Our robotics laboratory studies how a small quadcopter can keep flying after it loses a rotor, using only what it carries.
We need a research quadcopter with its own computer and cameras for these indoor trials.

1. Five craft a year.
2. It must hold its place with any one of its four rotors stopped. Deliver it with one propeller left off, ready for those trials. It may spin about its vertical axis at up to 25 rad/s.
3. Each rotor is to give up to 14 N, and the craft must bear this on all four at once.
4. It runs on four-cell, 14.8 V lithium polymer packs with XT60 plugs, which we already charge. Allow 250 W on three rotors, for at least 3 minutes.
5. It carries our Jetson TX2 module (87 x 50 mm, screw holes on 79 x 42 mm, heat plate on top, 15 W) on a carrier of the same outline. The two boards mate 8 mm apart.
6. It carries an event camera (board 40 x 48 mm), a global shutter camera (board 32 x 28 mm) and a range sensor (35 x 29 x 18 mm). All look straight down. Both cameras need a free view of 110 degrees.
7. Motor vibration must be kept off the cameras.
8. Ready to fly: at most 1.1 kg, 420 mm across the propeller tips and 135 mm high.
9. After a flat landing at 1 m/s, only the landing gear may have touched the floor. If the craft ends on its back, the computer must not touch.
10. The battery is changed without tools. No lead may reach a propeller.
11. The operator must be able to stop all motors by radio, and a lost link must stop them too.
12. The maker is a small prototype workshop. It can't pay for moulds or other dedicated tooling, and it stocks no carbon laminate.

## Design

**What three rotors must do**

I start with the failure, because it sizes the drives. With one rotor gone, the rotor opposite can't carry much without tipping the craft. The other two, which face each other across the centre, carry nearly all the weight. Neighbouring rotors turn in opposite senses, so that pair turns the same way. Its drag is unbalanced and the craft spins, which the brief allows.

I open the mass budget at 800 g. Once the parts are listed it comes to about 940 g with leads, or 9.2 N. The intact pair then gives 4.6 N each in hover. At 14 N each it lifts 28 N, three times the weight, which leaves enough to recover from a fall.

The motors are bought 2306 outrunners with 127 mm three-bladed propellers, without gearing. Each gives 0.08 N m without a break and 0.16 N m at its peak. Thrust and drag torque rise together, so 4.6 N needs at most 0.16 x 4.6 / 14 = 0.053 N m. That is inside the continuous rating.

The ideal power for 4.6 N through a 127 mm disc is about 57 W. At half that efficiency, two rotors and the computer take 2 x 113 + 15 = 241 W. A 1,500 mAh pack holds 22 Wh, and 80% of it at 250 W lasts 4.3 minutes. At full throttle four motors draw 4 x 40 = 160 A. The pack gives 180 A, the XT60 bears 180 A for seconds, and the speed controller is rated 4 x 45 A.

**Where the computer and the battery go**

The computer is 87 mm long and sits at propeller height, so it sets the rotor layout. A square with a 254 mm diagonal leaves about 12 mm between the propeller discs and the corners of the computer's guards. With the motors at (±100, ±78) mm the diagonal is the same and the gap is 16 mm. I accept that neighbouring discs are then only 29 mm apart on the short side.

The battery could go on top. It is 29 mm thick, and on a computer that already reaches 119.5 mm it would break the 135 mm limit and cover the heat plate. So it goes underneath, near the spin axis.

There I can fix it to the frame or to the sensors' tray. On the tray it raises the isolated mass from about 0.125 to 0.30 kg, which lowers the mount's natural frequency by a factor of 1.5. The price is a heavier load on the rubber.

From the floor up, the stack is: 7.3 mm of air, strap and battery to 37.5 mm, pad and tray to 42.5, rubber balls to 52.5, housing to 66, frame plate to 70, feet to 86, and guards to 119.5.

**The plate and legs**

With no carbon laminate, the frame plate is 4 mm aluminium 7075-T6, milled and anodised. Printed PETG is some 35 times less stiff, so the arms would bend by centimetres. Pockets 2.8 mm deep in the underside save mass, yet the plate is still about 60 g heavier than the same shape in carbon.

Its weakest section is the 39 mm waist, with an 18 mm wide pocket. Two rotors bend it with 2 x 14 N x 78 mm = 2,180 N mm. Its section modulus is 65 mm³, so the stress is 34 MPa, far below the yield of about 500 MPa. Stiffness matters more: I estimate 0.7 mm of lift at the motors under full thrust and a lowest arm frequency near 90 Hz. Both are still to be measured.

The legs hang directly under the motors on the motors' own screws. Legs under the body would run into the tray and give a narrow stance; here it is 200 x 156 mm. They are printed in PETG, which creeps under a screw head. Each M3 x 12 screw therefore clamps through a brass sleeve. It passes 0.5 mm of washer, 5 mm of sleeve and 4 mm of plate, and enters the motor by 2.5 mm.

**Keeping the cameras still**

The tray hangs on four bought rubber ball dampers under a printed housing. At full thrust the load feels 56 / 0.94 = 60 m/s², gravity included, so the tray pulls with 18 N. Rubber necks can slip out of their seats. A slack 80 N cable tie through each damper catches the tray after 1.5 mm of drop.

The event camera sits in a case under one wing of the tray, the range sensor in a hood under the other, and the global shutter camera in a cradle at the front. The tightest view is the front camera's. The battery's front edge lies 23 mm behind its lens and 12.7 mm lower, which is 61 degrees from the axis, and the lens needs 55.

The housing also holds the speed controller, with the flight board on grommets below it near the craft's centre, and the battery socket. A lip behind the socket takes the push of the plug.

**Holding the computer**

Two printed guards slide onto the long edges of module and carrier and clamp them to four feet. The feet are 16 mm high so that the jumper plugs under the carrier end 4.9 mm above the plate and their wires can turn. The guards' crowns stand 10.9 mm above the heat plate, for a landing on the back. They are ABS because the heat plate may reach 80 °C, where PETG softens. Bare metal that hot burns a hand that grips the craft for a battery change, so an open ABS grille is glued on the heat plate. Its slots are 4 mm wide and its top stands 3.2 mm above the metal, too far for a fingertip. Strips of silicone sponge, 2 mm thick, cover the plate's edges. What grille and strips cost in cooling is to be measured.

At five craft a year the plastic pieces that I design are filament printed, without tooling. The flight board is the only circuit board of my own.

**Leads and assembly**

The motor leads run along the arms and are taped to them. Both camera leads are tied to the right arm on their way up to the computer, and their slack for the dampers hangs below the plate. To touch a rear propeller, the battery's main leads would have to be 130 mm long, and the computer's supply leads 80 mm from the housing to the carrier. They are 105 and 65 mm long, so they need no tie. A pack with longer leads mustn't be flown until they are tied.

The plate is built first, with dowels, motors and legs. Then come the housing, the feet and the board stack. The tray is filled on the bench and hung in. The computer goes on top, then the battery is strapped on, the propellers are fitted, and the battery's plug goes in last. The battery is held by a hook-and-loop strap, and its plug is the isolator.

**Check against the brief**

- Flight on three rotors: thrust and torque suffice. The near rotor is delivered without its propeller. Holding its place and the rate of spin are to be tested, with the centre of mass, which I estimate 2.5 mm off the middle.
- 14 N on every rotor: the thrust is to be tested. It takes about 300 W of ideal power, or 600 W at half efficiency, and a motor draws at most 40 A x 14.8 V = 592 W. That leaves no margin on a guessed efficiency: if the test falls short, a more efficient propeller or a stronger motor must be chosen. The plate bears 14 N, at 34 MPa. The hold of the rubber dampers is to be tested too; the ties back them up.
- Three minutes at 250 W: 4.3 worked out, to be tested. The 241 W rest on a guessed efficiency, so the draw must be measured; 3 minutes allow 355 W.
- Computer and sensors: all carried. Views: 6 degrees to spare at the tightest place, seen from the front of the lens. Not shown until the lens's entrance pupil is known: if it lies over 3.4 mm behind that front, the battery must move back.
- Vibration: to be tested.
- Mass: about 0.94 kg of 1.1 kg, met; to be weighed.
- Size: 381 mm across (limit 420) and 123 mm high (limit 135), over the head of a cable tie on one guard, met.
- Landing at 1 m/s: I estimate less than 6 mm of sag against 7.3 mm of air. To be tested.
- On its back: met, with 10.9 mm over the heat plate when level, and about 4.5 mm at its ends when the craft rocks onto its propellers. The ends of its grille then keep about 1.6 mm.
- Battery change without tools: met.
- Leads clear of the propellers: met by the battery's and the computer's supply leads, which are 25 and 15 mm too short to reach one. The motors' and cameras' are taped or tied, and to be checked with the tray at full drop. The range sensor's, receiver's, antennas', serial and balance leads have no tie yet; any that can reach must get one.
- Radio stop and lost link: the flight board cuts all four drives; to be tested.
- Workshop: met, no dedicated tooling and no laminate.

Some weak spots remain. The front dampers carry 72% of the battery, since it lies 69.5 mm ahead of the rear pair on a 97 mm span. Two of the stack screws end only 1.3 mm above the battery strap, so the battery mustn't be forced upward. Those screws must be cut flush with their nuts, which leaves 3.1 mm. The event camera's lens stands 9.6 mm out of its case without a guard, and needs a bow like the front camera's. The battery rail has no main fuse, because a blown one would drop the craft. Nothing on the craft keeps a pack with longer leads from being plugged in. I have still to ask the laboratory whether it accepts the missing fuse, and how long its packs' leads are; from 130 mm they need a hook-and-loop tie, which opens without tools.

Two tests hold up the release:

1. Plug in a dummy pack without cells and try by hand whether any lead reaches a propeller.
2. Measure the heat plate's temperature under its grille with the computer at 15 W, in hover and with the rotors stopped, when no wind cools it. Stopped, it will overheat: at about 10 W/m²K, its 50 x 87 mm face sheds 15 W only when over 300 °C above the air. A bench fan or less power on the ground must be settled first.

design.py (build123d, millimetres) builds the pieces and their assembly, and ends with product, the parts list, where each made piece names the folder of its shop programs. Its other words: bodies: what moves as one, the first standing still; joins: how the copies of a body hold; joints: a tree, each at 0 in the pose drawn; cables: drawn only; order: each copy with the way it comes from, and how far; show: about six seconds of the product at work; in_place: wound, tied or threaded where it sits; yearly: how many are made in a year; spec: the ratings, loads, sizes and flows of such a product; drives: what moves each axis; tools: tool points with their payload; balances: it walks, flies, swims or balances. Part 1 of 3:

FILE: design.py
"""Research quadcopter that holds its place on three rotors, with its own computer and cameras."""
import math

from build123d import *


UP = (Align.CENTER, Align.CENTER, Align.MIN)
DOWN = (Align.CENTER, Align.CENTER, Align.MAX)
SIDES = (-1, 1)
FLIP = Rot(0, 180, 0)
PCB = 1.6
LEAD_IN = 0.4
M2_CLEAR, M3_CLOSE, M3_CLEAR = 2.4, 3.2, 3.4
M2_INSERT, M2_INSERT_L, M3_INSERT, M3_INSERT_L = 3, 3, 4, 4
TAPPING_PILOT = 1.9
PLUG_GRIP = 0.02
MICRO_B = (6.9, 5, 1.8)  # USB micro-B: wide, deep, high
SH = (1, 2, 4.25, 2.9)  # JST SH, for leads to 0.8 across: pitch, the socket's width beyond its ways, its depth and height
PH = (2, 1.9, 7.6, 5.5)  # JST PH, for leads of 0.9 to 1.5
SOCKET_WALL, SOCKET_BACK, SOCKET_KEY, PLUG_OUT = 0.45, 1.2, 0.5, 2

# Legs
LEG_H, LEG_TIP_D, LEG_TIP_R = 66, 15, 2
COLLAR_D, COLLAR_H = 30, 11
RIB_D, RIB_T, RIB_ROOT_R = 28, 5, 1.5
COLLAR_FLOOR, COLLAR_BORE = 5, 6.2  # counterbores for the motor screws
LIMITER_D, LIMITER_PLAY = 4.5, 0.2  # sleeves through the collar's floor, so that the motor screws clamp on metal
SMALL_WASHER_D, SMALL_WASHER_T = 6, 0.5  # ISO 7092, M3; the screws go 2.5 into the motor and end 1 below its winding

# Frame plate
PLATE_T = 4
PLATE_TOP = LEG_H + PLATE_T
MOTOR_X, MOTOR_Y = 100, 78
ARM_ANGLE, ARM_W, WAIST_R = 34, 20, 22
PAD = [(-27, ARM_W / 2, 30), (2, 16.5, 16), (17.5, 8.5, 9)]  # along the arm, across it, corner radius
NOSE_Y, NOSE_R = -42.5, 20
TAIL_Y, TAIL_W, TAIL_R, TAIL_ROOT_R = 68, 58, 7, 6
MOTOR_PCD, MOTOR_RELIEF = 16, 8  # the usual 16 mm circle of four M3
STACK = 30.5  # the usual square of flight boards
WIRE_WINDOW, WIRE_WINDOW_Y = (16, 9), 28.5
POCKET_DEPTH, POCKET_R = 2.8, 3.5  # pockets in the underside
ARM_POCKET = (20, 84, 14, 8)  # from and to along the arm, and the width at each end
BODY_POCKETS = [(-15, 15, 18, 18), (39, 63, 18, 18)]  # likewise along y
DOWEL_D, DOWEL_L, DOWEL_UP, DOWEL_PRESS = 3, 14, 5, 0.02  # a dowel through the plate under the post of each foot

# Motor, 2306; heights from its mounting face
BASE_D, BASE_T, BASE_RIM_H, BASE_RIM_T = 26, 3, 4.6, 1.5
TUBE_D, TUBE_BORE, STATOR_SEAT_D = 11, 7.6, 12.6
BEARING_BORE, BEARING_D, BEARING_W, BEARING_SPLIT = 4, 9, 4, 5.6  # 684
BEARING_Z = (2, 8.5)
STATOR_D, STATOR_H, STATOR_Z, TEETH = 23, 6, 5.5, 12
YOKE_D, TOOTH_W, SHOE_T, SLOT_W = 13.2, 1.8, 0.9, 1.2
COIL_R, WIRE_D = 6.8, 0.9
TURNS = [(3.3, 8), (3.8, 8.6), (4.3, 9), (4.7, 8.8)]  # width and height of each layer of a coil
BELL_D, RING_T, RING_Z, RING_H = 28.4, 0.9, 5, 7
MAGNETS, MAGNET_T, MAGNET_H, MAGNET_GAP = 14, 1.5, 6.5, 1.2
CAP_TOP, CAP_RIM_T, SEAT_Z, SEAT_D, SPOKES, SPOKE_W = 14.5, 2, 17.5, 9, 6, 2.2
STUD_D, THREAD_Z, SHAFT_TOP = 5, 22, 32
SHAFT_COLLAR_D, SHAFT_COLLAR_Z = 7, 14  # the nut draws propeller and cap down on this collar
CLIP_Z, CLIP_T, CLIP_GROOVE, CLIP_D, WASHER_T = 0.9, 0.6, 3.2, 7, 0.5  # DIN 6799
PHASE_D, PHASE_PITCH, PHASE_Z, PHASE_START = 1.8, 1.9, 1.5, 10.4
SLEEVE_FROM, SLEEVE_TO, SLEEVE_T = 12, 26, 0.5

# Propeller
HUB_D, HUB_H, BLADES = 13.5, 7.5, 3
BLADE = [(5, 7.5, 34, 0, 1.9), (13, 11.5, 32, 0.6, 1.7), (24, 15.5, 29, 1.2, 1.4), (36, 16, 25, 0.8, 1.2), (48, 13.5, 20, -0.6, 1),
         (57, 9.5, 17, -2.4, 0.8), (61.5, 5.5, 16, -3.8, 0.6), (63.2, 2, 15.5, -4.8, 0.4)]  # radius, chord, angle, sweep, thickness
FLANGE_D, FLANGE_T, NUT_AF, NUT_H, NUT_TOP = 11.8, 1, 8, 5, 6.8  # DIN 6926, M5

# Tape round the arms: distance from the motor, and room for the leads above, beside and below the arm
WRAP = [(36, 2.3, 0.6, 0.3), (42, 2.3, 3.2, 0.5), (47, 2.3, 4.2, 1.9), (53, 1.9, 4.2, 2.3), (58, 0.5, 3.2, 2.3), (64, 0.3, 0.6, 2.3)]
WRAP_T, PATCH_T, PATCH_W = 0.5, 0.2, 16
ARM_TIE_AT, ARM_TIE_DROP = 76, 11.5  # on the right arm, for the frame camera's lead
LEAD_TIE_AT = 50  # likewise for the event camera's
EVENT_LEAD_D, FRAME_LEAD_D, TRIGGER_WIRE_D = 5, 3.5, 1.1
HARNESS_D, HARNESS_SLEEVE_L = 2.6, 26
HARNESS_TAPE = [((-2, 0, 0), (1, 0, 0), 6.6), ((0, 0, 0), (1, 0, 0), 6), ((6, -1.4, -1.2), (9, -3, -3), 5.8), ((11.5, -5, -4.1), (6, -6, -5), 5.8)]  # from the end of a USB plug: place, way and width inside

# Computer; heights from the underside of the guards
COMPUTER_Y, FOOT_H = 2, 16
COMPUTER_Z = PLATE_TOP + FOOT_H
MODULE_W, MODULE_L, MODULE_HOLE_X, MODULE_HOLE_Y = 50, 87, 21, 39.5
CARRIER_Z, MATED_H, HEAT_PLATE_T = 5.4, 8, 6  # the module's 400-way connector mates at 8 between the boards
MODULE_Z = CARRIER_Z + PCB + MATED_H
MODULE_TOP = MODULE_Z + PCB + HEAT_PLATE_T
CONNECTOR_X, CONNECTOR_W, CONNECTOR_L, CONNECTOR_H = -18.5, 11, 64, 4.5
CONNECTOR_PITCH, CONNECTOR_WAYS, CONNECTOR_TAIL = 1.27, 50, (0.8, 0.8, 1.6)
SINK_HOLES, PLATE_FILM, PLATE_FILM_Y = (43, 42), (32, 21), 4
GRILLE, GRILLE_T, GRILLE_FOOT, GRILLE_RIB = (29, 83), 1.8, 1.4, 2  # keeps fingers off the heat plate
GRILLE_SLOT, GRILLE_ROWS, GRILLE_FEET_Y = (11.5, 4), 13, (-39, -9, 21, 39)  # the feet stand clear of the film
STRIP_T, STRIP_LIP, EDGE_STRIP_L, END_STRIP_L = 2, 1, 86, 30  # sponge on the heat plate's edges
PITCH, HEADER_PINS, HEADER_Y, PIN_W, PIN_OUT, PIN_TAIL, JUMPER_L = 2.54, 12, -39.5, 0.64, 6, 3, 14
JUMPER_PINS = (3, 9, 10)  # ground, transmit, receive
USB_Y, USB_Z, USB_SHELL, USB_GRIP = (-11, 15), CARRIER_Z - 3.2, (12, 12, 4.5), (13, 15, 8)  # USB-A
USB_RELIEF, USB_RELIEF_D = 5, (7.5, 6)
TERMINAL_X, TERMINAL_PITCH, TERMINAL_H = 4, 4, 8
TRIGGER_Y, TRIGGER_H = 2, 3.5

# Guards and their feet
GUARD_T, GUARD_CROWN, GUARD_SHOULDER, GUARD_KNEE = 9, 33.5, 27, 21
GUARD_END, GUARD_TOE, GUARD_FLAT, GUARD_ARCH, GUARD_OPEN = 49.5, 46.5, 45, 35, 33.5
GUARD_EDGE, ARCH_SET_IN, ARCH_GAP, SLOT_PLAY = 1.5, 1.5, 1.2, 0.3
CRUSH_W, CRUSH_PITCH = 1.2, 5.6  # ribs in the slots
GUARD_BORE, GUARD_BORE_H = 6.2, 1.8
TIE_Y, TIE_W, TIE_T, TIE_HEAD, GUARD_TIE_H = 26, 2.5, 1, (5, 4.7, 3.6), 9
ANTENNA_FROM, ANTENNA_TO, ANTENNA_W, ANTENNA_T, ANTENNA_TAPE_L = 14, 33, 5, 0.5, 13
NECK, NECK_H, FOOT_W, FOOT_HEEL = 9, 5, 12, 7
EAR_Y, EAR_T = 10.5, 4
FEET = [(sx * MODULE_HOLE_X, COMPUTER_Y + sy * MODULE_HOLE_Y) for sy in SIDES for sx in SIDES]
EARS = [(x, y + EAR_Y) for x, y in FEET]
RECEIVER, RECEIVER_X = (15, 3.5, 12), -17

# Centre housing; heights from the underside of the plate, but XT60_Z and POWER_WINDOW_Z from the floor
HOUSING_H, HOUSING_WALL, WALL_OUT = 13.5, 2.4, 4
DECK_W, DECK_T, DECK_WINDOW = 37, 2.6, 22
DAMPER_X, DAMPER_Y, CUP_D, CUP_BORE = 22.5, (-36, 61), 14, 10.6
DAMPERS = [(sx * DAMPER_X, y) for y in DAMPER_Y for sx in SIDES]
CUP_MOUTH = (8, 9)  # opens each cup toward its end of the housing
EAR_BOSS_D, STACK_BOSS_D, STACK_BOSS_H = 8, 7, 3
BALL_D, BALL_H, DAMPER_NECK, DAMPER_SEAT, DAMPER_FLANGE, DAMPER_FLANGE_T, DAMPER_BORE = 14.5, 10, 6.5, 2, 9.5, 1.5, 3.5
SAFETY_REACH, SAFETY_ANGLE, SAFETY_SLACK, SAFETY_SLOT = 8.5, 35, 1.5, (1.8, 3.4)  # a slack tie through each damper
XT60_W, XT60_H, XT60_L, XT60_GRIP, XT60_PITCH, XT60_PIN = 16, 8.2, 16, 8, 7.2, 3.5  # XT60
XT60_Y, XT60_Z, XT60_CUP, XT60_CUP_L = 58, 52, 4.4, 4
HOLDER_L, HOLDER_PLAY, HOLDER_LIP = 10, 0.25, 1.2
MAIN_LEAD_D, SHRINK_T, SHRINK_L = 4.4, 0.4, 10  # 12 AWG silicone leads, and the sleeves over their joints
POWER_WINDOW, POWER_WINDOW_X, POWER_WINDOW_Z = (9, 5), -2, 60.5

# Board stack
ESC_W, ESC_L = 40, 43
ESC_Z = LEG_H - STACK_BOSS_H - PCB
PHASE_PADS, PAD_T = (2.2, 6, 9.8), 0.4
SUPPLY_PADS = {"computer": (-13, -9), "battery": (-XT60_PITCH / 2, XT60_PITCH / 2), "capacitor": (10.5, 15.5)}
SUPPLY_PAD_W = {"computer": 3, "battery": 5.5, "capacitor": 3}
FUSE = (4.5, 10, 6.5)  # in the computer's plus lead
FUSE_AT = (SUPPLY_PADS["computer"][0], 31, LEG_H - DECK_T - FUSE[2] / 2)
CAPACITOR_D, CAPACITOR_L, CAPACITOR_LEG, CAPACITOR_DROP, CAPACITOR_WIRE = 12.5, 20, 6, 4, 0.8
CAPACITOR_AT = (sum(SUPPLY_PADS["capacitor"]) / 2, ESC_L / 2 - 1, ESC_Z - PAD_T)
SADDLE, SADDLE_GLUE = (9, 12, 4), 0.1
SPACER_H, SPACER_AF, GROMMET_D, GROMMET_LIP, GROMMET_HOLE = 6, 5, 6.5, 1.5, 4
FC_SIZE, FC_R = 40, 4
FC_Z = ESC_Z - SPACER_H - GROMMET_LIP  # its bare side; the parts hang below
FC_MOUTH = 19.2  # of its sockets, from its middle
FC_SOCKETS = {"drives": (-90, -5.6, SH, 8), "computer": (-90, 6, PH, 3), "range": (0, 0, SH, 4), "radio": (90, 6.5, SH, 3),
              "loader": (180, -6, SH, 6)}  # the way that each faces, its place along that edge, its kind and its ways
FC_PINS = {"drives": ["VIN", "GND", "M1", "M2", "M3", "M4", "CURRENT", "GND"], "computer": ["TX", "RX", "GND"], "range": ["+5V", "GND", "SCL", "SDA"],
           "radio": ["+5V", "GND", "RADIO"], "loader": ["+3V3", "CONSOLE_TX", "CONSOLE_RX", "SWDIO", "SWCLK", "GND"]}  # from pin 1

# Tray
TRAY_T = 4
TRAY_TOP = LEG_H - HOUSING_H - BALL_H
TRAY_Z = TRAY_TOP - TRAY_T
TRAY_W, TRAY_REAR, TRAY_R, LOBE_D = 53, 71, 4, 17
TONGUE_W, TONGUE_Y, TONGUE_WINDOW, TONGUE_WINDOW_Y = 46, -80, (27, 19), -58.5
WING_X, WING_W, WING_WINDOW = -84, 70, (30, 52)
TRAY_HOLE_D, TRAY_HOLE_Y = 5, (-31, -18)
NOTCH_L, NOTCH_W = 10, 1.6
WING_TAPE, TONGUE_TAPE, TONGUE_TAPE_AT = (10, 15), (15, 10), (-6.5, -74)
TRAY_TIE_Y, TRAY_TIE_ANGLE = -54, 30

# Event camera and its case; heights from the underside of the case
CASE_X, CASE_W, CASE_L, CASE_H, CASE_WALL, CASE_R = -58.5, 49, 64, 15, 2, 3
CASE_Z = TRAY_Z - CASE_H
CASE_SCREWS, CASE_POST_D, CASE_BORE, CASE_BORE_H = (41, 56), 6.5, 4.2, 2
CASE_SLOT, CASE_SLOT_Y, CASE_SLOT_Z = (26, 3.2), -8, 7.2
CASE_PORT_W, CASE_PORT_X, CASE_PORT_Z = 19, 7, 4
EVENT_BOARD, EVENT_HOLES, EVENT_Z, EVENT_BOSS_D = (40, 48), (32, 40), 6.4, 5.5
EVENT_LENS_D, EVENT_LENS_L, EVENT_PORT_X, EVENT_PLUG_OUT = 16, 16, 4, 14

# Frame camera and its cradle; heights from the underside of the tray
CAMERA_Y, CAMERA_SIZE, CAMERA_DROP, CAMERA_LENS_D, CAMERA_LENS_L = -68, 32, 4.8, 13, 12.5
CAMERA_L, CAMERA_HOLE_X, CAMERA_HOLE_Y, CAMERA_PORT_Y = 28, 13, -8, 6
CAMERA_PLUG_BODY = (13, 10, 7)
CRADLE_W, CRADLE_L, CHEEK_H, LEDGE_X, LEDGE_H = 47.5, 10.5, 6.5, 10, 10  # a little wider than the tray's tongue, for 2 mm of wall round the inserts
CRADLE_SCREW_X, CRADLE_SCREW_Y = 20, -74
CRADLE_CLEAR, CRADLE_INSERT, CRADLE_INSERT_L = 2.9, 3.5, 4  # M2.5
BOW_T, BOW_DROP, BOW_BAR, BOW_FLAT, BOW_ROOT = 3.5, 18.5, 3.5, 8, 21

# Range sensor, battery and strap
RANGER_X, RANGER_Y, HOOD, HOOD_WALL, HOOD_ROOF = 72, 26, (39, 33, 23), 1.6, 2
RANGER, RANGER_SCREWS, RANGER_PORT, RANGER_SLOT = (35, 29, 18), 27, (-6, -8), (9, 5)
RANGER_PLUG = (6, 3, 6)
BATTERY, BATTERY_Y, BATTERY_R = (43, 73, 29), -8.5, 1.5  # so that its strap stays 7.3 above the legs' tips
BATTERY_PAD, BATTERY_PAD_T = (26, 60), 1
BATTERY_TOP = TRAY_Z - BATTERY_PAD_T
BALANCE, BALANCE_PITCH, BALANCE_WAYS = (14.8, 7.7, 4), 2.5, 5  # five-way plug of 2.5 mm pitch
BALANCE_AT = (5, 46, TRAY_Z - BALANCE[2] / 2)
STRAP_W, STRAP_T = 20, 1.2


def arm(sx, sy):
    """The top of a motor pad, with x pointing out along the arm."""
    return Location((sx * MOTOR_X, sy * MOTOR_Y, PLATE_TOP), 90 + sx * (sy * ARM_ANGLE - 90))


ARMS = [arm(-1, -1), arm(-1, 1), arm(1, 1), arm(1, -1)]  # near, left, far, right
MOTOR_HOLES = [MOTOR_PCD / 2 * Vector(1, 0).rotate(Axis.Z, 45 + 90 * k) for k in range(4)]
STACK_HOLES = [(sx * STACK / 2, sy * STACK / 2) for sy in SIDES for sx in SIDES]
CASE_HOLES = [(CASE_X + sx * CASE_SCREWS[0] / 2, sy * CASE_SCREWS[1] / 2) for sy in SIDES for sx in SIDES]
CRADLE_HOLES = [(side * CRADLE_SCREW_X, CRADLE_SCREW_Y) for side in SIDES]
RANGER_HOLES = [(RANGER_X + side * RANGER_SCREWS / 2, RANGER_Y) for side in SIDES]
SAFETY = [Location((x, y, 0), 90 + math.copysign(1, x) * (90 + math.copysign(SAFETY_ANGLE, y))) for x, y in DAMPERS]  # x points inward, along the tie


def rounded_polygon(corners):
    """A sketch through corners (x, y, radius)."""
    with BuildSketch(mode=Mode.PRIVATE) as sketch:
        with BuildLine():
            Polyline([(x, y) for x, y, _ in corners], close=True)
        make_face()
        for x, y, radius in corners:
            if radius:
                fillet(sketch.vertices().sort_by_distance((x, y, 0))[0], radius)
    return sketch.sketch


def turned(profile):
    """A solid of revolution about z from (radius, z) points."""
    with BuildPart(mode=Mode.PRIVATE) as body:
        with BuildSketch(Plane.XZ):
            with BuildLine():
                Polyline(profile, close=True)
            make_face()
        revolve(axis=Axis.Z)
    return body.part


def lead_in(d):
    """The chamfer at the mouth of a hole that goes down from z = 0."""
    return Solid.make_cone(d / 2, d / 2 + LEAD_IN, LEAD_IN, Plane.XY.offset(-LEAD_IN))


# ---------------------------------------------------------------- Airframe

def plate_outline():
    slope = math.tan(math.radians(ARM_ANGLE))
    half = ARM_W / 2 / math.sin(math.radians(ARM_ANGLE))
    axis_x = lambda y: MOTOR_X - (MOTOR_Y - abs(y)) / slope
    pad = [(u, -v, r) for u, v, r in PAD] + PAD[::-1]
    on_arm = lambda sy: [(*tuple((arm(1, sy) * Pos(u, v)).position)[:2], r) for u, v, r in pad]
    tail_root = MOTOR_Y - (MOTOR_X - half - TAIL_W / 2) * slope
    right = [(axis_x(NOSE_Y) - half, NOSE_Y, NOSE_R), *on_arm(-1), (axis_x(0) + half, 0, WAIST_R), *on_arm(1),
             (TAIL_W / 2, tail_root, TAIL_ROOT_R), (TAIL_W / 2, TAIL_Y, TAIL_R)]
    return rounded_polygon(right + [(-x, y, r) for x, y, r in right[::-1]])


PLATE_HOLES = [tuple((place * Pos(hole)).position)[:2] for place in ARMS for hole in MOTOR_HOLES] + STACK_HOLES + EARS
PLATE_RELIEFS = [tuple(place.position)[:2] for place in ARMS]
PLATE_POCKETS = [(Pos(0, 0, -PLATE_TOP) * place * Rot(0, 0, 180), ARM_POCKET) for place in ARMS] + [(Rot(0, 0, 90), sizes) for sizes in BODY_POCKETS]


def pocket_outline(start, end, start_w, end_w):
    return rounded_polygon([(start, start_w / 2, POCKET_R), (start, -start_w / 2, POCKET_R), (end, -end_w / 2, POCKET_R), (end, end_w / 2, POCKET_R)])


def make_frame_plate():
    with BuildPart() as plate:
        extrude(plate_outline(), amount=PLATE_T)
        with BuildSketch():
            with Locations(*PLATE_HOLES):
                Circle(M3_CLOSE / 2)
            with Locations(*FEET):
                Circle((DOWEL_D - DOWEL_PRESS) / 2)  # reamed
            with Locations(*PLATE_RELIEFS):
                Circle(MOTOR_RELIEF / 2)  # room for the shaft's clip
            with GridLocations(0, 2 * WIRE_WINDOW_Y, 1, 2):
                SlotOverall(*WIRE_WINDOW)
        extrude(amount=PLATE_T, mode=Mode.SUBTRACT)
        with BuildSketch():
            add([place * pocket_outline(*sizes) for place, sizes in PLATE_POCKETS])
        extrude(amount=POCKET_DEPTH, mode=Mode.SUBTRACT)
    return plate.part


def make_leg():
    """Hangs from z = 0; one pair of ribs lies along the arm."""
    with BuildPart() as leg:
        with Locations((0, 0, -COLLAR_H)):
            Cone(LEG_TIP_D / 2, RIB_D / 2, LEG_H - COLLAR_H, align=DOWN)
        fillet(leg.edges().group_by(Axis.Z)[0], LEG_TIP_R)
        with BuildSketch() as cross:
            Rectangle(COLLAR_D, RIB_T)
            Rectangle(RIB_T, COLLAR_D)
            fillet(cross.vertices().sort_by_distance((0, 0, 0))[:4], RIB_ROOT_R)
        extrude(amount=-LEG_H, mode=Mode.INTERSECT)
        Cylinder(COLLAR_D / 2, COLLAR_H, align=DOWN)
        chamfer(leg.edges().filter_by(GeomType.CIRCLE).filter_by(lambda e: abs(e.radius - COLLAR_D / 2) < 0.01), LEAD_IN)
        with Locations(Plane(origin=(0, 0, -COLLAR_H), z_dir=(0, 0, -1))):
            with Locations(*MOTOR_HOLES):
                Cylinder(COLLAR_BORE / 2, COLLAR_H - COLLAR_FLOOR, align=DOWN, mode=Mode.SUBTRACT)
                Cylinder((LIMITER_D + LIMITER_PLAY) / 2, COLLAR_H, align=DOWN, mode=Mode.SUBTRACT)
        with Locations(*MOTOR_HOLES):
            add(lead_in(LIMITER_D + LIMITER_PLAY), mode=Mode.SUBTRACT)
    return leg.part


def make_centre_housing():
    """Hangs from z = 0: a deck that carries the boards, and at each end a wall between two damper cups."""
    front, rear = DAMPER_Y[0] - WALL_OUT, DAMPER_Y[1] + WALL_OUT
    plug_z, pocket = XT60_Z - LEG_H, (XT60_W + 2 * HOLDER_PLAY, XT60_H + 2 * HOLDER_PLAY)
    with BuildPart() as housing:
        with BuildSketch():
            with Locations((0, (front + rear) / 2)):
                Rectangle(DECK_W, rear - front)
                RectangleRounded(DECK_WINDOW, rear - front - 4 * HOUSING_WALL, 4, mode=Mode.SUBTRACT)
        extrude(amount=-DECK_T)
        with BuildSketch():
            with Locations((0, front + HOUSING_WALL / 2), (0, rear - HOUSING_WALL / 2)):
                Rectangle(2 * DAMPER_X, HOUSING_WALL)
            with Locations(*DAMPERS):
                Circle(CUP_D / 2)
            with Locations(*EARS):
                Circle(EAR_BOSS_D / 2)
        extrude(amount=-HOUSING_H)
        with Locations(*STACK_HOLES):
            Cylinder(STACK_BOSS_D / 2 - 0.5, STACK_BOSS_H, align=DOWN)
            Cylinder(M3_CLEAR / 2, STACK_BOSS_H, align=DOWN, mode=Mode.SUBTRACT)
        with Locations((0, XT60_Y - HOUSING_WALL, 0)):  # holder of the battery socket, with a lip that takes the push of the plug
            Box(pocket[0] + 2 * HOUSING_WALL, HOLDER_L + HOUSING_WALL, pocket[1] / 2 + HOUSING_WALL - plug_z, align=(Align.CENTER, Align.MIN, Align.MAX))
        with Locations((0, XT60_Y, plug_z)):
            Box(pocket[0], XT60_L, pocket[1], align=(Align.CENTER, Align.MIN, Align.CENTER), mode=Mode.SUBTRACT)
            Box(XT60_W - 2 * HOLDER_LIP, XT60_L, XT60_H - 2 * HOLDER_LIP, mode=Mode.SUBTRACT)
        with Locations((POWER_WINDOW_X, rear, POWER_WINDOW_Z - LEG_H)):
            Box(POWER_WINDOW[0], 2 * XT60_L, POWER_WINDOW[1], mode=Mode.SUBTRACT)
        with Locations((CAPACITOR_AT[0], CAPACITOR_AT[1] + CAPACITOR_LEG + CAPACITOR_L / 2)):  # saddle of the capacitor
            Box(*SADDLE, align=DOWN)
            with Locations((0, 0, CAPACITOR_AT[2] + CAPACITOR_WIRE / 2 - CAPACITOR_DROP - LEG_H)):
                Cylinder(CAPACITOR_D / 2 + SADDLE_GLUE, CAPACITOR_L + 1, rotation=(90, 0, 0), mode=Mode.SUBTRACT)
        with Locations(*DAMPERS):
            Cylinder(CUP_BORE / 2, HOUSING_H - DAMPER_SEAT, align=DOWN, mode=Mode.SUBTRACT)
            Cylinder(DAMPER_NECK / 2, HOUSING_H, align=DOWN, mode=Mode.SUBTRACT)
        with Locations(*[(math.copysign(MODULE_HOLE_X, x), y + math.copysign(CUP_D / 2, y)) for x, y in DAMPERS]):
            Box(CUP_MOUTH[0], CUP_D, CUP_MOUTH[1], align=DOWN, mode=Mode.SUBTRACT)
        with Locations(*[place * Pos(SAFETY_REACH / 2, 0, DAMPER_SEAT + DAMPER_FLANGE_T - HOUSING_H) for place in SAFETY]):
            Box(SAFETY_REACH, SAFETY_SLOT[1], SAFETY_SLACK + 2 * TIE_T, align=UP, mode=Mode.SUBTRACT)  # the safety tie comes down on this sill
        with Locations(*EARS):
            Hole(M3_INSERT / 2, M3_INSERT_L + 3)
            add(lead_in(M3_INSERT), mode=Mode.SUBTRACT)
        with Locations(*[Pos(x, y, -HOUSING_H) * FLIP for x, y in DAMPERS]):
            add(lead_in(DAMPER_NECK), mode=Mode.SUBTRACT)
    return housing.part


def make_computer_foot():
    """A post for a guard. It stands on a dowel, and the screw through its ear toward +y clocks it."""
    with BuildPart() as foot:
        with BuildSketch():
            with Locations((0, (FOOT_HEEL - NECK / 2) / 2)):
                RectangleRounded(FOOT_W, FOOT_HEEL + NECK / 2, 1)
        with BuildSketch(Plane.XY.offset(FOOT_H - NECK_H)):
            RectangleRounded(NECK, NECK, 1)
        loft()
        with BuildSketch(Plane.XY.offset(FOOT_H - NECK_H)):
            RectangleRounded(NECK, NECK, 1)
        extrude(amount=NECK_H)
        with BuildSketch():
            with Locations((0, EAR_Y / 2)):
                SlotCenterToCenter(EAR_Y, NECK - 0.5, rotation=90)
            with Locations((0, EAR_Y)):
                Circle(M3_CLEAR / 2, mode=Mode.SUBTRACT)
        extrude(amount=EAR_T)
        with Locations((0, 0, FOOT_H)):
            Hole(M3_INSERT / 2, M3_INSERT_L + 3)
            add(lead_in(M3_INSERT), mode=Mode.SUBTRACT)
        with Locations(FLIP):
            Hole(M3_CLOSE / 2, DOWEL_UP + 1)
            add(lead_in(M3_CLOSE), mode=Mode.SUBTRACT)
    return foot.part


def guard_arch(lift=0.0):
    """The disc whose rim is the guard's arch, in the plane of y and z."""
    rise = GUARD_CROWN - GUARD_SHOULDER
    radius = (GUARD_ARCH ** 2 + rise ** 2) / (2 * rise)
    with BuildSketch(mode=Mode.PRIVATE) as disc:
        with Locations((0, GUARD_CROWN - radius)):
            Circle(radius + lift)
    return disc.sketch


def make_guard():
    """Slides onto the long edge of module and carrier; +x is its outer side."""
    end = [(GUARD_ARCH, GUARD_SHOULDER), (GUARD_FLAT, GUARD_SHOULDER), (GUARD_END, GUARD_KNEE), (GUARD_TOE, 0), (GUARD_OPEN, 0)]
    side = Plane.YZ.offset(-GUARD_T / 2)
    with BuildPart() as guard:
        with BuildSketch(side):
            with BuildLine():
                ThreePointArc((-GUARD_ARCH, GUARD_SHOULDER), (0, GUARD_CROWN), end[0])
                Polyline(*end, *[(-y, z) for y, z in end[::-1]])
            make_face()
        extrude(amount=GUARD_T)
        ends = guard.edges().filter_by(Plane.YZ).filter_by(lambda e: abs(e.center().Y) > GUARD_FLAT)
        chamfer(ends, GUARD_EDGE)
        with BuildSketch(side):
            Rectangle(2 * GUARD_OPEN, 2 * (MODULE_TOP + ARCH_GAP))
            for bottom, top in ((CARRIER_Z, CARRIER_Z + PCB), (MODULE_Z, MODULE_TOP)):
                with Locations((0, bottom)):
                    Rectangle(MODULE_L + 2 * SLOT_PLAY, top - bottom + SLOT_PLAY, align=(Align.CENTER, Align.MIN))
        extrude(amount=GUARD_T, mode=Mode.SUBTRACT)
        mouths = guard.edges().filter_by(Axis.Y).group_by(Axis.X)[0].filter_by(lambda e: abs(e.center().Y) > GUARD_OPEN and 0 < e.center().Z < MODULE_Z + PCB)
        chamfer(mouths, LEAD_IN)
        with BuildSketch(side.offset(2 * LEAD_IN)):  # the boards shave these ribs to fit, and the screws clamp through them
            with Locations((0, CARRIER_Z + PCB), (0, MODULE_TOP)), GridLocations(2 * MODULE_HOLE_Y, 0, 2, 1), GridLocations(CRUSH_PITCH, 0, 2, 1):
                Rectangle(CRUSH_W, SLOT_PLAY, align=(Align.CENTER, Align.MIN))
        extrude(amount=GUARD_T - 2 * LEAD_IN)
        with BuildSketch(Plane.XY.offset(MODULE_TOP)):  # the arch stands back from the module's edge
            with Locations((GUARD_T / 2 - ARCH_SET_IN / 2, 0)):
                Trapezoid(2 * GUARD_ARCH + 2, ARCH_SET_IN, 30, rotation=90)
        extrude(amount=GUARD_CROWN, mode=Mode.SUBTRACT)
        with Locations((0, -MODULE_HOLE_Y, GUARD_SHOULDER), (0, MODULE_HOLE_Y, GUARD_SHOULDER)):
            CounterBoreHole(M3_CLEAR / 2, GUARD_BORE / 2, GUARD_BORE_H)
    return guard.part


def make_tray():
    """Its underside is z = 0. The wide wing carries the event camera, the narrow one the range sensor, the tongue the frame camera."""
    front, wing = DAMPER_Y[0], WING_W / 2
    tip, near, far = RANGER_X + HOOD[0] / 2, RANGER_Y - HOOD[1] / 2, RANGER_Y + HOOD[1] / 2
    outline = [(TONGUE_W / 2, TONGUE_Y, TRAY_R), (TONGUE_W / 2, front, 0), (TRAY_W / 2, front, 0),
               (TRAY_W / 2, near, TRAY_R), (tip, near, TRAY_R), (tip, far, TRAY_R), (TRAY_W / 2, far, TRAY_R), (TRAY_W / 2, TRAY_REAR, TRAY_R),
               (-TRAY_W / 2, TRAY_REAR, TRAY_R), (-TRAY_W / 2, wing, 0), (WING_X, wing, TRAY_R), (WING_X, -wing, TRAY_R),
               (-TONGUE_W / 2, -wing, 0), (-TONGUE_W / 2, TONGUE_Y, TRAY_R)]
    with BuildPart() as tray:
        with BuildSketch() as plan:
            add(rounded_polygon(outline))
            with Locations(*DAMPERS[:2]):
                Circle(LOBE_D / 2)
            for side in SIDES:
                fillet(plan.vertices().sort_by_distance((side * TONGUE_W / 2, front - LOBE_D / 2, 0))[0], TRAY_R)
            with Locations(*DAMPERS[2:]):
                Circle(CUP_D / 2)
            with Locations((CASE_X, 0)):
                RectangleRounded(*WING_WINDOW, 3, mode=Mode.SUBTRACT)
            with Locations((0, TONGUE_WINDOW_Y)):
                RectangleRounded(*TONGUE_WINDOW, 2, mode=Mode.SUBTRACT)
            with Locations((-TRAY_W / 2, wing + NOTCH_W / 2)):
                SlotOverall(2 * NOTCH_L, NOTCH_W, mode=Mode.SUBTRACT)
            with Locations(*[(0, y) for y in TRAY_HOLE_Y]):
                Circle(TRAY_HOLE_D / 2, mode=Mode.SUBTRACT)
            with Locations(*[(side * (BATTERY[0] + STRAP_T) / 2, BATTERY_Y) for side in SIDES]):
                RectangleRounded(STRAP_T + 1.4, STRAP_W + 2, 1, mode=Mode.SUBTRACT)  # for the battery strap
            with Locations((RANGER_X, RANGER_Y)), Locations(RANGER_PORT):
                RectangleRounded(*RANGER_SLOT, 1.5, mode=Mode.SUBTRACT)  # for the range sensor's plug
            with Locations(*[place * Pos(SAFETY_REACH, 0) for place in SAFETY]):
                RectangleRounded(*SAFETY_SLOT, 0.4, mode=Mode.SUBTRACT)  # for the safety ties
        extrude(amount=TRAY_T)
        with Locations(*[place * Pos(SAFETY_REACH / 2, 0) for place in SAFETY]):
            Box(SAFETY_REACH, SAFETY_SLOT[1], TRAY_T - DAMPER_SEAT - DAMPER_FLANGE_T, align=UP, mode=Mode.SUBTRACT)  # keeps the ties off the battery
        with Locations(*DAMPERS):
            Hole(DAMPER_NECK / 2)
            Cylinder(CUP_BORE / 2, TRAY_T - DAMPER_SEAT, align=UP, mode=Mode.SUBTRACT)
        with Locations(*CASE_HOLES, *RANGER_HOLES):
            Hole(M2_CLEAR / 2)
            Cylinder(M2_INSERT / 2, M2_INSERT_L, align=UP, mode=Mode.SUBTRACT)
        with Locations(*[Pos(x, y, TRAY_T) for x, y in DAMPERS]):
            add(lead_in(DAMPER_NECK), mode=Mode.SUBTRACT)
        with Locations(*[Pos(x, y) * FLIP for x, y in CASE_HOLES + RANGER_HOLES]):
            add(lead_in(M2_INSERT), mode=Mode.SUBTRACT)
        with Locations(*CRADLE_HOLES):
            Hole(CRADLE_CLEAR / 2)
    return tray.part


def make_camera_case():
    with BuildPart() as case:
        with BuildSketch():
            RectangleRounded(CASE_W, CASE_L, CASE_R)
        extrude(amount=CASE_H)
        chamfer(case.edges().group_by(Axis.Z)[0], LEAD_IN)
        with BuildSketch(Plane.XY.offset(CASE_WALL)):
            RectangleRounded(CASE_W - 2 * CASE_WALL, CASE_L - 2 * CASE_WALL, CASE_R - CASE_WALL)
            with GridLocations(*CASE_SCREWS, 2, 2):
                Circle(CASE_POST_D / 2, mode=Mode.SUBTRACT)
        extrude(amount=CASE_H, mode=Mode.SUBTRACT)
        with Locations((0, 0, CASE_WALL)), GridLocations(*EVENT_HOLES, 2, 2):
            Cylinder(EVENT_BOSS_D / 2, EVENT_Z - CASE_WALL, align=UP)
            Hole(TAPPING_PILOT / 2)
        with GridLocations(*CASE_SCREWS, 2, 2):
            Hole(M2_CLEAR / 2)
            Cylinder(CASE_BORE / 2, CASE_BORE_H, align=UP, mode=Mode.SUBTRACT)
        Hole(EVENT_LENS_D / 2 + 1.5)
        with Locations((-CASE_W / 2, CASE_SLOT_Y, CASE_SLOT_Z)):
            Box(3 * CASE_WALL, *CASE_SLOT, mode=Mode.SUBTRACT)  # reaches the camera's trigger pins
        with Locations((CASE_PORT_X, -CASE_L / 2, CASE_PORT_Z)):
            Box(CASE_PORT_W, 3 * CASE_WALL, CASE_H, align=UP, mode=Mode.SUBTRACT)
    return case.part


def make_camera_cradle():
    """Hangs from z = 0, its front at y = 0: two cheeks with ledges for the board, and a bow that takes knocks for the lens."""
    inner = CAMERA_SIZE / 2 + 0.2
    cheek = [(inner, 0), (CRADLE_W / 2, 0), (CRADLE_W / 2, -CHEEK_H), (inner + 1, -LEDGE_H), (LEDGE_X, -LEDGE_H), (LEDGE_X, -CAMERA_DROP), (inner, -CAMERA_DROP)]
    bow = [(BOW_FLAT, -BOW_DROP, 6), (BOW_ROOT, -CHEEK_H + 1, 0), (LEDGE_X + 2, -CHEEK_H + 1, 0), (LEDGE_X + 2, -LEDGE_H, 0), (BOW_FLAT - 1.5, BOW_BAR - BOW_DROP, 4)]
    with BuildPart() as cradle:
        with BuildSketch(Plane.XZ):
            Polygon(*cheek[::-1], align=None)
            mirror(about=Plane.YZ)
        extrude(amount=CRADLE_L, dir=(0, 1, 0))
        with BuildSketch(Plane.XZ):
            add(rounded_polygon(bow + [(-x, z, r) for x, z, r in bow[::-1]]))
        extrude(amount=BOW_T, dir=(0, 1, 0))
        with Locations(*[(x, y - TONGUE_Y) for x, y in CRADLE_HOLES]):
            Hole(CRADLE_INSERT / 2, CRADLE_INSERT_L + 1)
            add(lead_in(CRADLE_INSERT), mode=Mode.SUBTRACT)
        with Locations(*[(side * CAMERA_HOLE_X, CAMERA_Y + CAMERA_HOLE_Y - TONGUE_Y, -CAMERA_DROP) for side in SIDES]):
            Hole(TAPPING_PILOT / 2, LEDGE_H - CAMERA_DROP)
    return cradle.part


def make_sensor_hood():
    """Hangs from z = 0, open below; the range sensor's screws clamp it to the tray."""
    with BuildPart() as hood:
        with BuildSketch():
            RectangleRounded(*HOOD[:2], TRAY_R + HOOD_WALL)
        extrude(amount=-HOOD[2])
        with BuildSketch(Plane.XY.offset(-HOOD_ROOF)):
            RectangleRounded(HOOD[0] - 2 * HOOD_WALL, HOOD[1] - 2 * HOOD_WALL, TRAY_R)
        extrude(amount=-HOOD[2], mode=Mode.SUBTRACT)
        chamfer(hood.edges().group_by(Axis.Z)[0], LEAD_IN)
        with BuildSketch():
            with GridLocations(RANGER_SCREWS, 0, 2, 1):
                Circle(M2_CLEAR / 2)
            with Locations(RANGER_PORT):
                RectangleRounded(*RANGER_SLOT, 1.5)
        extrude(amount=-HOOD_ROOF, mode=Mode.SUBTRACT)
    return hood.part


def make_battery_pad():
    with BuildPart() as pad:
        with BuildSketch():
            RectangleRounded(*BATTERY_PAD, 3)
        extrude(amount=BATTERY_PAD_T)
    return pad.part


def make_flight_board():
    with BuildPart() as board:
        with BuildSketch():
            RectangleRounded(FC_SIZE, FC_SIZE, FC_R)
            with Locations(*STACK_HOLES):
                Circle(GROMMET_HOLE / 2, mode=Mode.SUBTRACT)
        extrude(amount=PCB)
    return board.part


# ---------------------------------------------------------------- Motor and propeller

def make_motor_base():
    top = BEARING_Z[1] + BEARING_W
    rim = BASE_D / 2 - BASE_RIM_T
    with BuildPart() as base:
        add(turned([(BEARING_D / 2, 0), (BASE_D / 2 - 0.5, 0), (BASE_D / 2, 0.5), (BASE_D / 2, BASE_RIM_H), (rim, BASE_RIM_H), (rim, BASE_T),
                    (STATOR_SEAT_D / 2, BASE_T), (STATOR_SEAT_D / 2, STATOR_Z), (TUBE_D / 2, STATOR_Z), (TUBE_D / 2, top), (BEARING_D / 2, top),
                    (BEARING_D / 2, BEARING_Z[1]), (TUBE_BORE / 2, BEARING_Z[1]), (TUBE_BORE / 2, BEARING_Z[0] + BEARING_W), (BEARING_D / 2, BEARING_Z[0] + BEARING_W)]))
        with BuildSketch():
            with PolarLocations(rim - 2.4, 4):
                RectangleRounded(4.2, 6.8, 1.8)  # air windows
            with Locations((-rim, 0)):
                Rectangle(2 * BASE_RIM_T + 2, 3 * PHASE_PITCH + 2 * SLEEVE_T)  # way out for the leads
            with Locations(*MOTOR_HOLES):
                Circle(1.5)  # tapped M3
        extrude(amount=BASE_RIM_H, mode=Mode.SUBTRACT)
    return base.part


def make_stator_core():
    with BuildPart() as core:
        with BuildSketch(Plane.XY.offset(STATOR_Z)):
            Circle(STATOR_D / 2)
            Circle(STATOR_D / 2 - SHOE_T, mode=Mode.SUBTRACT)
            with PolarLocations(STATOR_D / 2, TEETH, 180 / TEETH):
                Rectangle(3 * SHOE_T, SLOT_W, mode=Mode.SUBTRACT)
            with PolarLocations(0, TEETH):
                Rectangle(STATOR_D / 2 - SHOE_T / 2, TOOTH_W, align=(Align.MIN, Align.CENTER))
            Circle(YOKE_D / 2)
            Circle(TUBE_D / 2, mode=Mode.SUBTRACT)
        extrude(amount=STATOR_H)
    return core.part


def make_stator_winding():
    """Twelve coils, and below them the links that end in the three phase terminals."""
    middle = STATOR_Z + STATOR_H / 2
    links_z = middle - TURNS[2][1] / 2
    with BuildPart() as coil:
        for k, (width, height) in enumerate(TURNS):
            with BuildSketch(Plane.YZ.offset(COIL_R + k * WIRE_D)):
                with Locations((0, middle)):
                    RectangleRounded(width, height, 1.4)
                    Rectangle(TOOTH_W, STATOR_H, mode=Mode.SUBTRACT)
            extrude(amount=WIRE_D)
    with BuildPart() as winding:
        with PolarLocations(0, TEETH):
            add(coil.part)
        with BuildSketch(Plane.XY.offset(links_z - 0.5)):
            Circle(PHASE_START - 0.3)
            Circle(PHASE_START - 1.5, mode=Mode.SUBTRACT)
        extrude(amount=0.8)
        with Locations((0.6 - PHASE_START, 0, links_z - 0.2)), GridLocations(0, PHASE_PITCH, 1, 3):
            Box(1.2, 1.2, links_z - 1, align=DOWN)
    return winding.part


def make_bearing_outer_ring():
    with BuildPart() as ring:
        Cylinder(BEARING_D / 2, BEARING_W, align=UP)
        chamfer(ring.edges().filter_by(GeomType.CIRCLE), 0.15)
        Hole(BEARING_SPLIT / 2 + 0.05)
        with Locations((0, 0, 0), (0, 0, BEARING_W)):
            Cylinder(TUBE_BORE / 2, 0.6, mode=Mode.SUBTRACT)  # the shields lie below its faces
    return ring.part


def make_bearing_inner_ring():
    with BuildPart() as ring:
        Cylinder(BEARING_SPLIT / 2, BEARING_W, align=UP)
        Hole(BEARING_BORE / 2)
    return ring.part


def make_flux_ring():
    with BuildPart() as ring:
        with BuildSketch(Plane.XY.offset(RING_Z)):
            Circle(BELL_D / 2)
            Circle(BELL_D / 2 - RING_T, mode=Mode.SUBTRACT)
        extrude(amount=RING_H)
        chamfer(ring.edges().filter_by(GeomType.CIRCLE).group_by(SortBy.RADIUS)[-1], 0.2)
    return ring.part


def make_magnets():
    with BuildPart() as magnets:
        with BuildSketch(Plane.XY.offset(RING_Z + RING_H - MAGNET_H)):
            Circle(BELL_D / 2 - RING_T)
            Circle(BELL_D / 2 - RING_T - MAGNET_T, mode=Mode.SUBTRACT)
            with PolarLocations(BELL_D / 2 - RING_T, MAGNETS):
                Rectangle(3 * MAGNET_T, MAGNET_GAP, mode=Mode.SUBTRACT)
        extrude(amount=MAGNET_H)
    return magnets.part


def make_bell_cap():
    rim, low = BELL_D / 2 - CAP_RIM_T, RING_Z + RING_H
    with BuildPart() as cap:
        add(turned([(STUD_D / 2, SHAFT_COLLAR_Z), (SEAT_D / 2, SHAFT_COLLAR_Z), (rim, SHAFT_COLLAR_Z - 0.7), (rim, low),
                    (BELL_D / 2, low), (BELL_D / 2, CAP_TOP - 0.6), (BELL_D / 2 - 0.6, CAP_TOP), (rim, CAP_TOP), (SEAT_D / 2 + 1, SEAT_Z - 1.5),
                    (SEAT_D / 2, SEAT_Z), (STUD_D / 2, SEAT_Z)]))
        with BuildSketch(Plane.XY.offset(low)) as vents:
            Circle(rim - 0.2)
            Circle(SEAT_D / 2 + 1.2, mode=Mode.SUBTRACT)
            with PolarLocations(0, SPOKES):
                Rectangle(BELL_D / 2, SPOKE_W, align=(Align.MIN, Align.CENTER), mode=Mode.SUBTRACT)
            fillet(vents.vertices(), 1)
        extrude(amount=SEAT_Z, mode=Mode.SUBTRACT)
        with Locations((0, 0, low)), PolarLocations(rim + 0.5, MAGNETS):
            Box(0.9, MAGNET_GAP, 1.5, align=DOWN)  # ribs that space the magnets
    return cap.part


def make_motor_shaft():
    r, foot = BEARING_BORE / 2, BEARING_Z[1] + BEARING_W
    with BuildPart() as shaft:
        add(turned([(0, 0.2), (r - 0.2, 0.2), (r, 0.4), (r, CLIP_Z - 0.05), (CLIP_GROOVE / 2, CLIP_Z - 0.05), (CLIP_GROOVE / 2, CLIP_Z + CLIP_T), (r, CLIP_Z + CLIP_T),
                    (r, foot), (BEARING_SPLIT / 2, foot), (BEARING_SPLIT / 2, foot + 0.5), (SHAFT_COLLAR_D / 2, foot + 0.5), (SHAFT_COLLAR_D / 2, SHAFT_COLLAR_Z),
                    (STUD_D / 2, SHAFT_COLLAR_Z), (STUD_D / 2, SHAFT_TOP - 0.5), (STUD_D / 2 - 0.5, SHAFT_TOP), (0, SHAFT_TOP)]))
        with Locations((0, 0, SHAFT_TOP)):
            Hole(1, SHAFT_TOP - SHAFT_COLLAR_Z)
    return shaft.part


def make_shaft_washer():
    with BuildPart() as washer:
        with Locations((0, 0, CLIP_Z + CLIP_T)):
            Cylinder(BEARING_SPLIT / 2 + 0.2, WASHER_T, align=UP)
            Hole(BEARING_BORE / 2 + 0.05)
    return washer.part


def make_shaft_clip():
    with BuildPart() as clip:
        with BuildSketch(Plane.XY.offset(CLIP_Z)):
            Circle(CLIP_D / 2)
            Circle(CLIP_GROOVE / 2, mode=Mode.SUBTRACT)
            Rectangle(CLIP_D, CLIP_GROOVE - 0.5, align=(Align.MIN, Align.CENTER), mode=Mode.SUBTRACT)
        extrude(amount=CLIP_T)
    return clip.part


def make_lead_sleeve():
    with BuildPart() as sleeve:
        with BuildSketch(Plane.YZ.offset(-SLEEVE_FROM)):
            with Locations((0, PHASE_Z)):
                RectangleRounded(3 * PHASE_PITCH + 2 * SLEEVE_T, 2 * PHASE_Z, 1.2)
                RectangleRounded(3 * PHASE_PITCH, 2 * (PHASE_Z - SLEEVE_T), 0.7, mode=Mode.SUBTRACT)
        extrude(amount=SLEEVE_FROM - SLEEVE_TO)
    return sleeve.part

def make_propeller():
    """Turns anticlockwise, seen from above."""
    with BuildPart() as blade:
        for radius, chord, angle, sweep, thick in BLADE:
            with BuildSketch(Plane.YZ.offset(radius)):
                with BuildLine(Location((sweep, HUB_H / 2), angle)):
                    nose, tail, camber = (chord / 2, 0), -chord / 2, 0.03 * chord
                    Spline((tail, 0.12), (-0.15 * chord, camber + 0.4 * thick), (0.3 * chord, camber + 0.45 * thick), nose)
                    Spline(nose, (0.3 * chord, camber - 0.55 * thick), (-0.15 * chord, camber - 0.4 * thick), (tail, -0.12))
                    Line((tail, -0.12), (tail, 0.12))
                make_face()
        loft()
    with BuildPart() as propeller:
        Cylinder(HUB_D / 2, HUB_H, align=UP)
        chamfer(propeller.edges().filter_by(GeomType.CIRCLE), LEAD_IN)
        with PolarLocations(0, BLADES):
            add(blade.part)
        Hole(STUD_D / 2 + 0.025)
    return propeller.part


def make_clockwise_propeller():
    with BuildPart() as propeller:
        add(mirror(make_propeller(), about=Plane.XZ, mode=Mode.PRIVATE))
    return propeller.part


def make_propeller_nut():
    with BuildPart() as nut:
        with BuildSketch():
            RegularPolygon(NUT_AF / 2, 6, major_radius=False)
        extrude(amount=NUT_H)
        Cone(FLANGE_D / 2, NUT_AF / 2, 2 * FLANGE_T, align=UP)
        Cylinder(FLANGE_D / 2, FLANGE_T / 2, align=UP)
        Cylinder(NUT_AF / 2 - 0.1, NUT_TOP, align=UP)  # collar with the nylon ring
        fillet(nut.edges().group_by(Axis.Z)[-1], 0.9)
        Hole(STUD_D / 2)
    return nut.part


# ---------------------------------------------------------------- Tape and ties

def wrap_section(row, grow):
    """Across the arm, with the top of the plate at 0: the room inside the tape, grown by its thickness."""
    _, above, beside, below = row
    edge, side, top, bottom, round_ = -ARM_W / 2 - grow, ARM_W / 2 + beside + grow, above + grow, -PLATE_T - below - grow, 0.6 * beside + 0.3 + grow
    return rounded_polygon([(edge, -PLATE_T - grow, 0.6 * grow), (-2, bottom, 3), (side, bottom, round_), (side, top, round_), (-2, top, 3), (edge, grow, 0.6 * grow)])


def make_tape_wrap():
    with BuildPart() as wrap:
        loft([Plane.YZ.offset(-row[0]) * wrap_section(row, WRAP_T) for row in WRAP], ruled=True)
        loft([Plane.YZ.offset(-row[0]) * wrap_section(row, 0) for row in WRAP], ruled=True, mode=Mode.SUBTRACT)
    return wrap.part


def make_tape_patch():
    """Cloth tape over the end of the wrap."""
    with BuildPart() as patch:
        with BuildSketch(Plane.YZ.offset(-WRAP[0][0])):
            add(wrap_section(WRAP[0], WRAP_T + PATCH_T))
            add(wrap_section(WRAP[0], WRAP_T), mode=Mode.SUBTRACT)
            Rectangle(PATCH_W, PLATE_T, align=(Align.CENTER, Align.MIN), mode=Mode.INTERSECT)
        extrude(amount=WRAP[0][0] - WRAP[2][0])
    return patch.part


def cable_tie(corners, head):
    """Closed round a section with those corners; head is a place on that section's edge, with y pointing out."""
    with BuildPart() as tie:
        with BuildSketch():
            add(rounded_polygon(corners))
            offset(amount=TIE_T)
            add(rounded_polygon(corners), mode=Mode.SUBTRACT)
        extrude(amount=TIE_W / 2, both=True)
        with BuildSketch():
            with Locations(head * Pos(0, TIE_T / 2 + TIE_HEAD[2] / 2)):
                RectangleRounded(TIE_HEAD[0], TIE_HEAD[2], 0.7)
        extrude(amount=TIE_HEAD[1] / 2, both=True)
        with Locations(head * Pos(0, TIE_T / 2 + TIE_HEAD[2])):
            Box(2 * TIE_T, 2 * TIE_T, TIE_W + 0.6, mode=Mode.SUBTRACT)  # the tail is cut off in here
    return tie.part


def square_tie(width, height, radius):
    corners = [(sx * width / 2, sy * height / 2, radius) for sx, sy in ((-1, -1), (1, -1), (1, 1), (-1, 1))]
    return cable_tie(corners, Pos((TIE_HEAD[0] - width) / 2, height / 2))


def make_foot_tie():
    return square_tie(NECK, NECK, 1)


def make_guard_tie():
    return square_tie(GUARD_T - ARCH_SET_IN + 2 * PATCH_T, GUARD_TIE_H, 0.1)


def make_tray_tie():
    """Aslant round the tongue's right bar and the event camera's lead below it; y = 0 is the tray's underside."""
    angle = math.radians(TRAY_TIE_ANGLE)
    bar = (TONGUE_W - TONGUE_WINDOW[0]) / 4 / math.cos(angle) + TIE_W / 2 * math.tan(angle)
    corners = [(-bar, TRAY_T, 0.1), (-bar, 0, 0.1), (bar - 0.8 * EVENT_LEAD_D, -EVENT_LEAD_D, 3), (bar + EVENT_LEAD_D, -EVENT_LEAD_D, 2.4), (bar + EVENT_LEAD_D, -1, 2), (bar, TRAY_T, 0.1)]
    return cable_tie(corners, Pos(-1, TRAY_T))


def make_arm_tie():
    """Round the root of an arm, the motor's leads below it and the frame camera's lead behind it; y = 0 is the top of the plate."""
    front, rear = -ARM_W / 2 - 0.8, ARM_W / 2 + FRAME_LEAD_D + 0.35
    corners = [(front, 0, 0.1), (front, -PLATE_T - 0.3, 0.1), (rear, -ARM_TIE_DROP, 1.7), (rear, 0, 1.7)]
    return cable_tie(corners, Location((front, -PLATE_T / 2), 90))


def make_lead_tie():
    """Round an arm's tape and the event camera's lead behind it; y = 0 is the top of the plate."""
    _, above, beside, _ = WRAP[2]
    front, rear, top, bottom = -ARM_W / 2 - WRAP_T, ARM_W / 2 + beside + WRAP_T + EVENT_LEAD_D + 0.2, above + WRAP_T, -PLATE_T - WRAP[3][3] - WRAP_T
    corners = [(front, WRAP_T, 0.3), (front, -PLATE_T - WRAP_T, 0.3), (-2, bottom, 3), (rear, bottom, 2.4), (rear, top, 2.4), (-2, top, 3)]
    return cable_tie(corners, Location((ARM_W / 4, bottom), 180))


def bundle_corners(d, grow=0.0):
    """Round a lead of diameter d, at the origin, and the trigger harness above it."""
    lead, harness, top = d / 2 + grow, HARNESS_D / 2 + grow, d / 2 + HARNESS_D + grow
    return [(-lead, -lead, lead - 0.1), (lead, -lead, lead - 0.1), (lead, 1, 2 + grow), (harness, top, harness - 0.1), (-harness, top, harness - 0.1), (-lead, 1, 2 + grow)]


def make_bundle_tie():
    return cable_tie(bundle_corners(EVENT_LEAD_D), Location((0, -EVENT_LEAD_D / 2), 180))


def make_safety_tie():
    """Through a damper and round both its seats: it catches the tray after SAFETY_SLACK of drop. y = 0 is the damper's lower end."""
    near, far, high = TIE_T / 2, SAFETY_REACH - TIE_T / 2, BALL_H + 2 * (DAMPER_SEAT + DAMPER_FLANGE_T) + SAFETY_SLACK
    return cable_tie([(near, 0, 0.3), (far, 0, 0.3), (far, high, 0.3), (near, high, 0.3)], Location((far, high - TIE_HEAD[0] / 2), -90))


def sleeve_over(d, wall, length):
    with BuildPart() as sleeve:
        Cylinder(d / 2 + wall, length, align=UP)
        Hole(d / 2)
    return sleeve.part


def make_harness_sleeve():
    return sleeve_over(HARNESS_D, 2 * SHRINK_T, HARNESS_SLEEVE_L)


def square_to(origin, way):
    """The plane square to a lead, with y upward."""
    return Plane(origin=origin, x_dir=Vector(0, 0, 1).cross(Vector(way)), z_dir=way)


def make_harness_tape():
    """Binds the trigger harness on top of the event camera's lead and the end of its plug."""
    with BuildPart() as tape:
        loft([square_to(origin, way) * rounded_polygon(bundle_corners(d, WRAP_T)) for origin, way, d in HARNESS_TAPE], ruled=True)
        loft([square_to(origin, way) * rounded_polygon(bundle_corners(d)) for origin, way, d in HARNESS_TAPE], ruled=True, mode=Mode.SUBTRACT)
    return tape.part


def flat_tape(size):
    with BuildPart() as tape:
        with BuildSketch():
            RectangleRounded(*size, 0.5)
        extrude(amount=PATCH_T)
    return tape.part


def make_wing_tape():
    return flat_tape(WING_TAPE)


def make_tongue_tape():
    return flat_tape(TONGUE_TAPE)


def make_plate_film():
    return flat_tape(PLATE_FILM)


def make_antenna():
    """A film antenna, stuck on the arch."""
    with BuildPart() as antenna:
        with BuildSketch(Plane.YZ):
            add(guard_arch(ANTENNA_T))
            add(guard_arch(), mode=Mode.SUBTRACT)
            with Locations((ANTENNA_FROM, 0)):
                Rectangle(ANTENNA_TO - ANTENNA_FROM, 2 * GUARD_CROWN, align=Align.MIN, mode=Mode.INTERSECT)
        extrude(amount=ANTENNA_W / 2, both=True)
    return antenna.part


def make_antenna_tape():
    with BuildPart() as tape:
        with BuildSketch(Plane.YZ):
            add(guard_arch())
            with Locations((ANTENNA_TO, MODULE_TOP + 2 * TIE_T)):
                Rectangle(ANTENNA_TAPE_L, GUARD_CROWN, align=(Align.MAX, Align.MIN), mode=Mode.INTERSECT)
        extrude(amount=-PATCH_T)
    return tape.part


# ---------------------------------------------------------------- Computer

def module_sketch():
    with BuildSketch(mode=Mode.PRIVATE) as sketch:
        RectangleRounded(MODULE_W, MODULE_L, 1)
        with GridLocations(2 * MODULE_HOLE_X, 2 * MODULE_HOLE_Y, 2, 2):
            Circle(M3_CLOSE / 2, mode=Mode.SUBTRACT)
    return sketch.sketch


def make_heat_plate():
    with BuildPart() as plate:
        extrude(Plane.XY.offset(MODULE_Z + PCB) * module_sketch(), amount=HEAT_PLATE_T)
        with BuildSketch(Plane.XY.offset(MODULE_Z + PCB)):
            RectangleRounded(MODULE_W - 6, 2 * GUARD_ARCH, 3)
        extrude(amount=2, mode=Mode.SUBTRACT)  # room for the chips
        with Locations((0, 0, MODULE_TOP)), GridLocations(*SINK_HOLES, 2, 2):
            Hole(1.25, 3)  # for a heat sink; in flight the propellers' wind cools the plate through its grille
    return plate.part


def make_heat_grille():
    """Stands on the heat plate, at z = 0."""
    pitch = GRILLE_SLOT[0] + GRILLE_RIB
    with BuildPart() as grille:
        with BuildSketch(Plane.XY.offset(GRILLE_FOOT)):
            RectangleRounded(*GRILLE, 1)
            with GridLocations(pitch, GRILLE_SLOT[1] + GRILLE_RIB, 2, GRILLE_ROWS):
                Rectangle(*GRILLE_SLOT, mode=Mode.SUBTRACT)
        extrude(amount=GRILLE_T)
        with Locations(*[(x, y) for x in (-pitch, 0, pitch) for y in GRILLE_FEET_Y]):
            Box(GRILLE_RIB, GRILLE_RIB, GRILLE_FOOT, align=UP)
    return grille.part


def make_edge_strip():
    """On a long edge of the heat plate, whose top is z = 0; it stands higher where the guard is open."""
    with BuildPart() as strip:
        with BuildSketch(Plane.YZ):
            Rectangle(EDGE_STRIP_L, HEAT_PLATE_T, align=(Align.CENTER, Align.MAX))
            Rectangle(2 * GUARD_OPEN - 1, 2 * STRIP_LIP)
        extrude(amount=STRIP_T)
    return strip.part


def make_end_strip():
    with BuildPart() as strip:
        Box(STRIP_T, END_STRIP_L, HEAT_PLATE_T, align=(Align.MIN, Align.CENTER, Align.MAX))
    return strip.part


def make_module_board():
    with BuildPart() as board:
        extrude(Plane.XY.offset(MODULE_Z) * module_sketch(), amount=PCB)
        with Locations((0, 0, MODULE_Z + PCB)):
            Box(23, 23, 2, align=UP)  # processor
            with GridLocations(18, 44, 2, 2):
                Box(15, 11, 1, align=UP)  # memory and radio
    return board.part


def make_module_underside():
    """Its back plate, and the plug with 400 contacts."""
    with BuildPart() as underside:
        with Locations((2, 0, MODULE_Z)):
            Box(28, MODULE_L - 1, 3, align=DOWN)
        with Locations((CONNECTOR_X, 0, MODULE_Z)):
            Box(CONNECTOR_W, CONNECTOR_L, MATED_H - CONNECTOR_H, align=DOWN)
            Box(CONNECTOR_W - 3, CONNECTOR_L - 3, MATED_H - 1.5, align=DOWN)
    return underside.part


def header_pins():
    return [((k - (HEADER_PINS - 1) / 2) * PITCH, HEADER_Y + side * PITCH / 2) for side in SIDES for k in range(HEADER_PINS)]
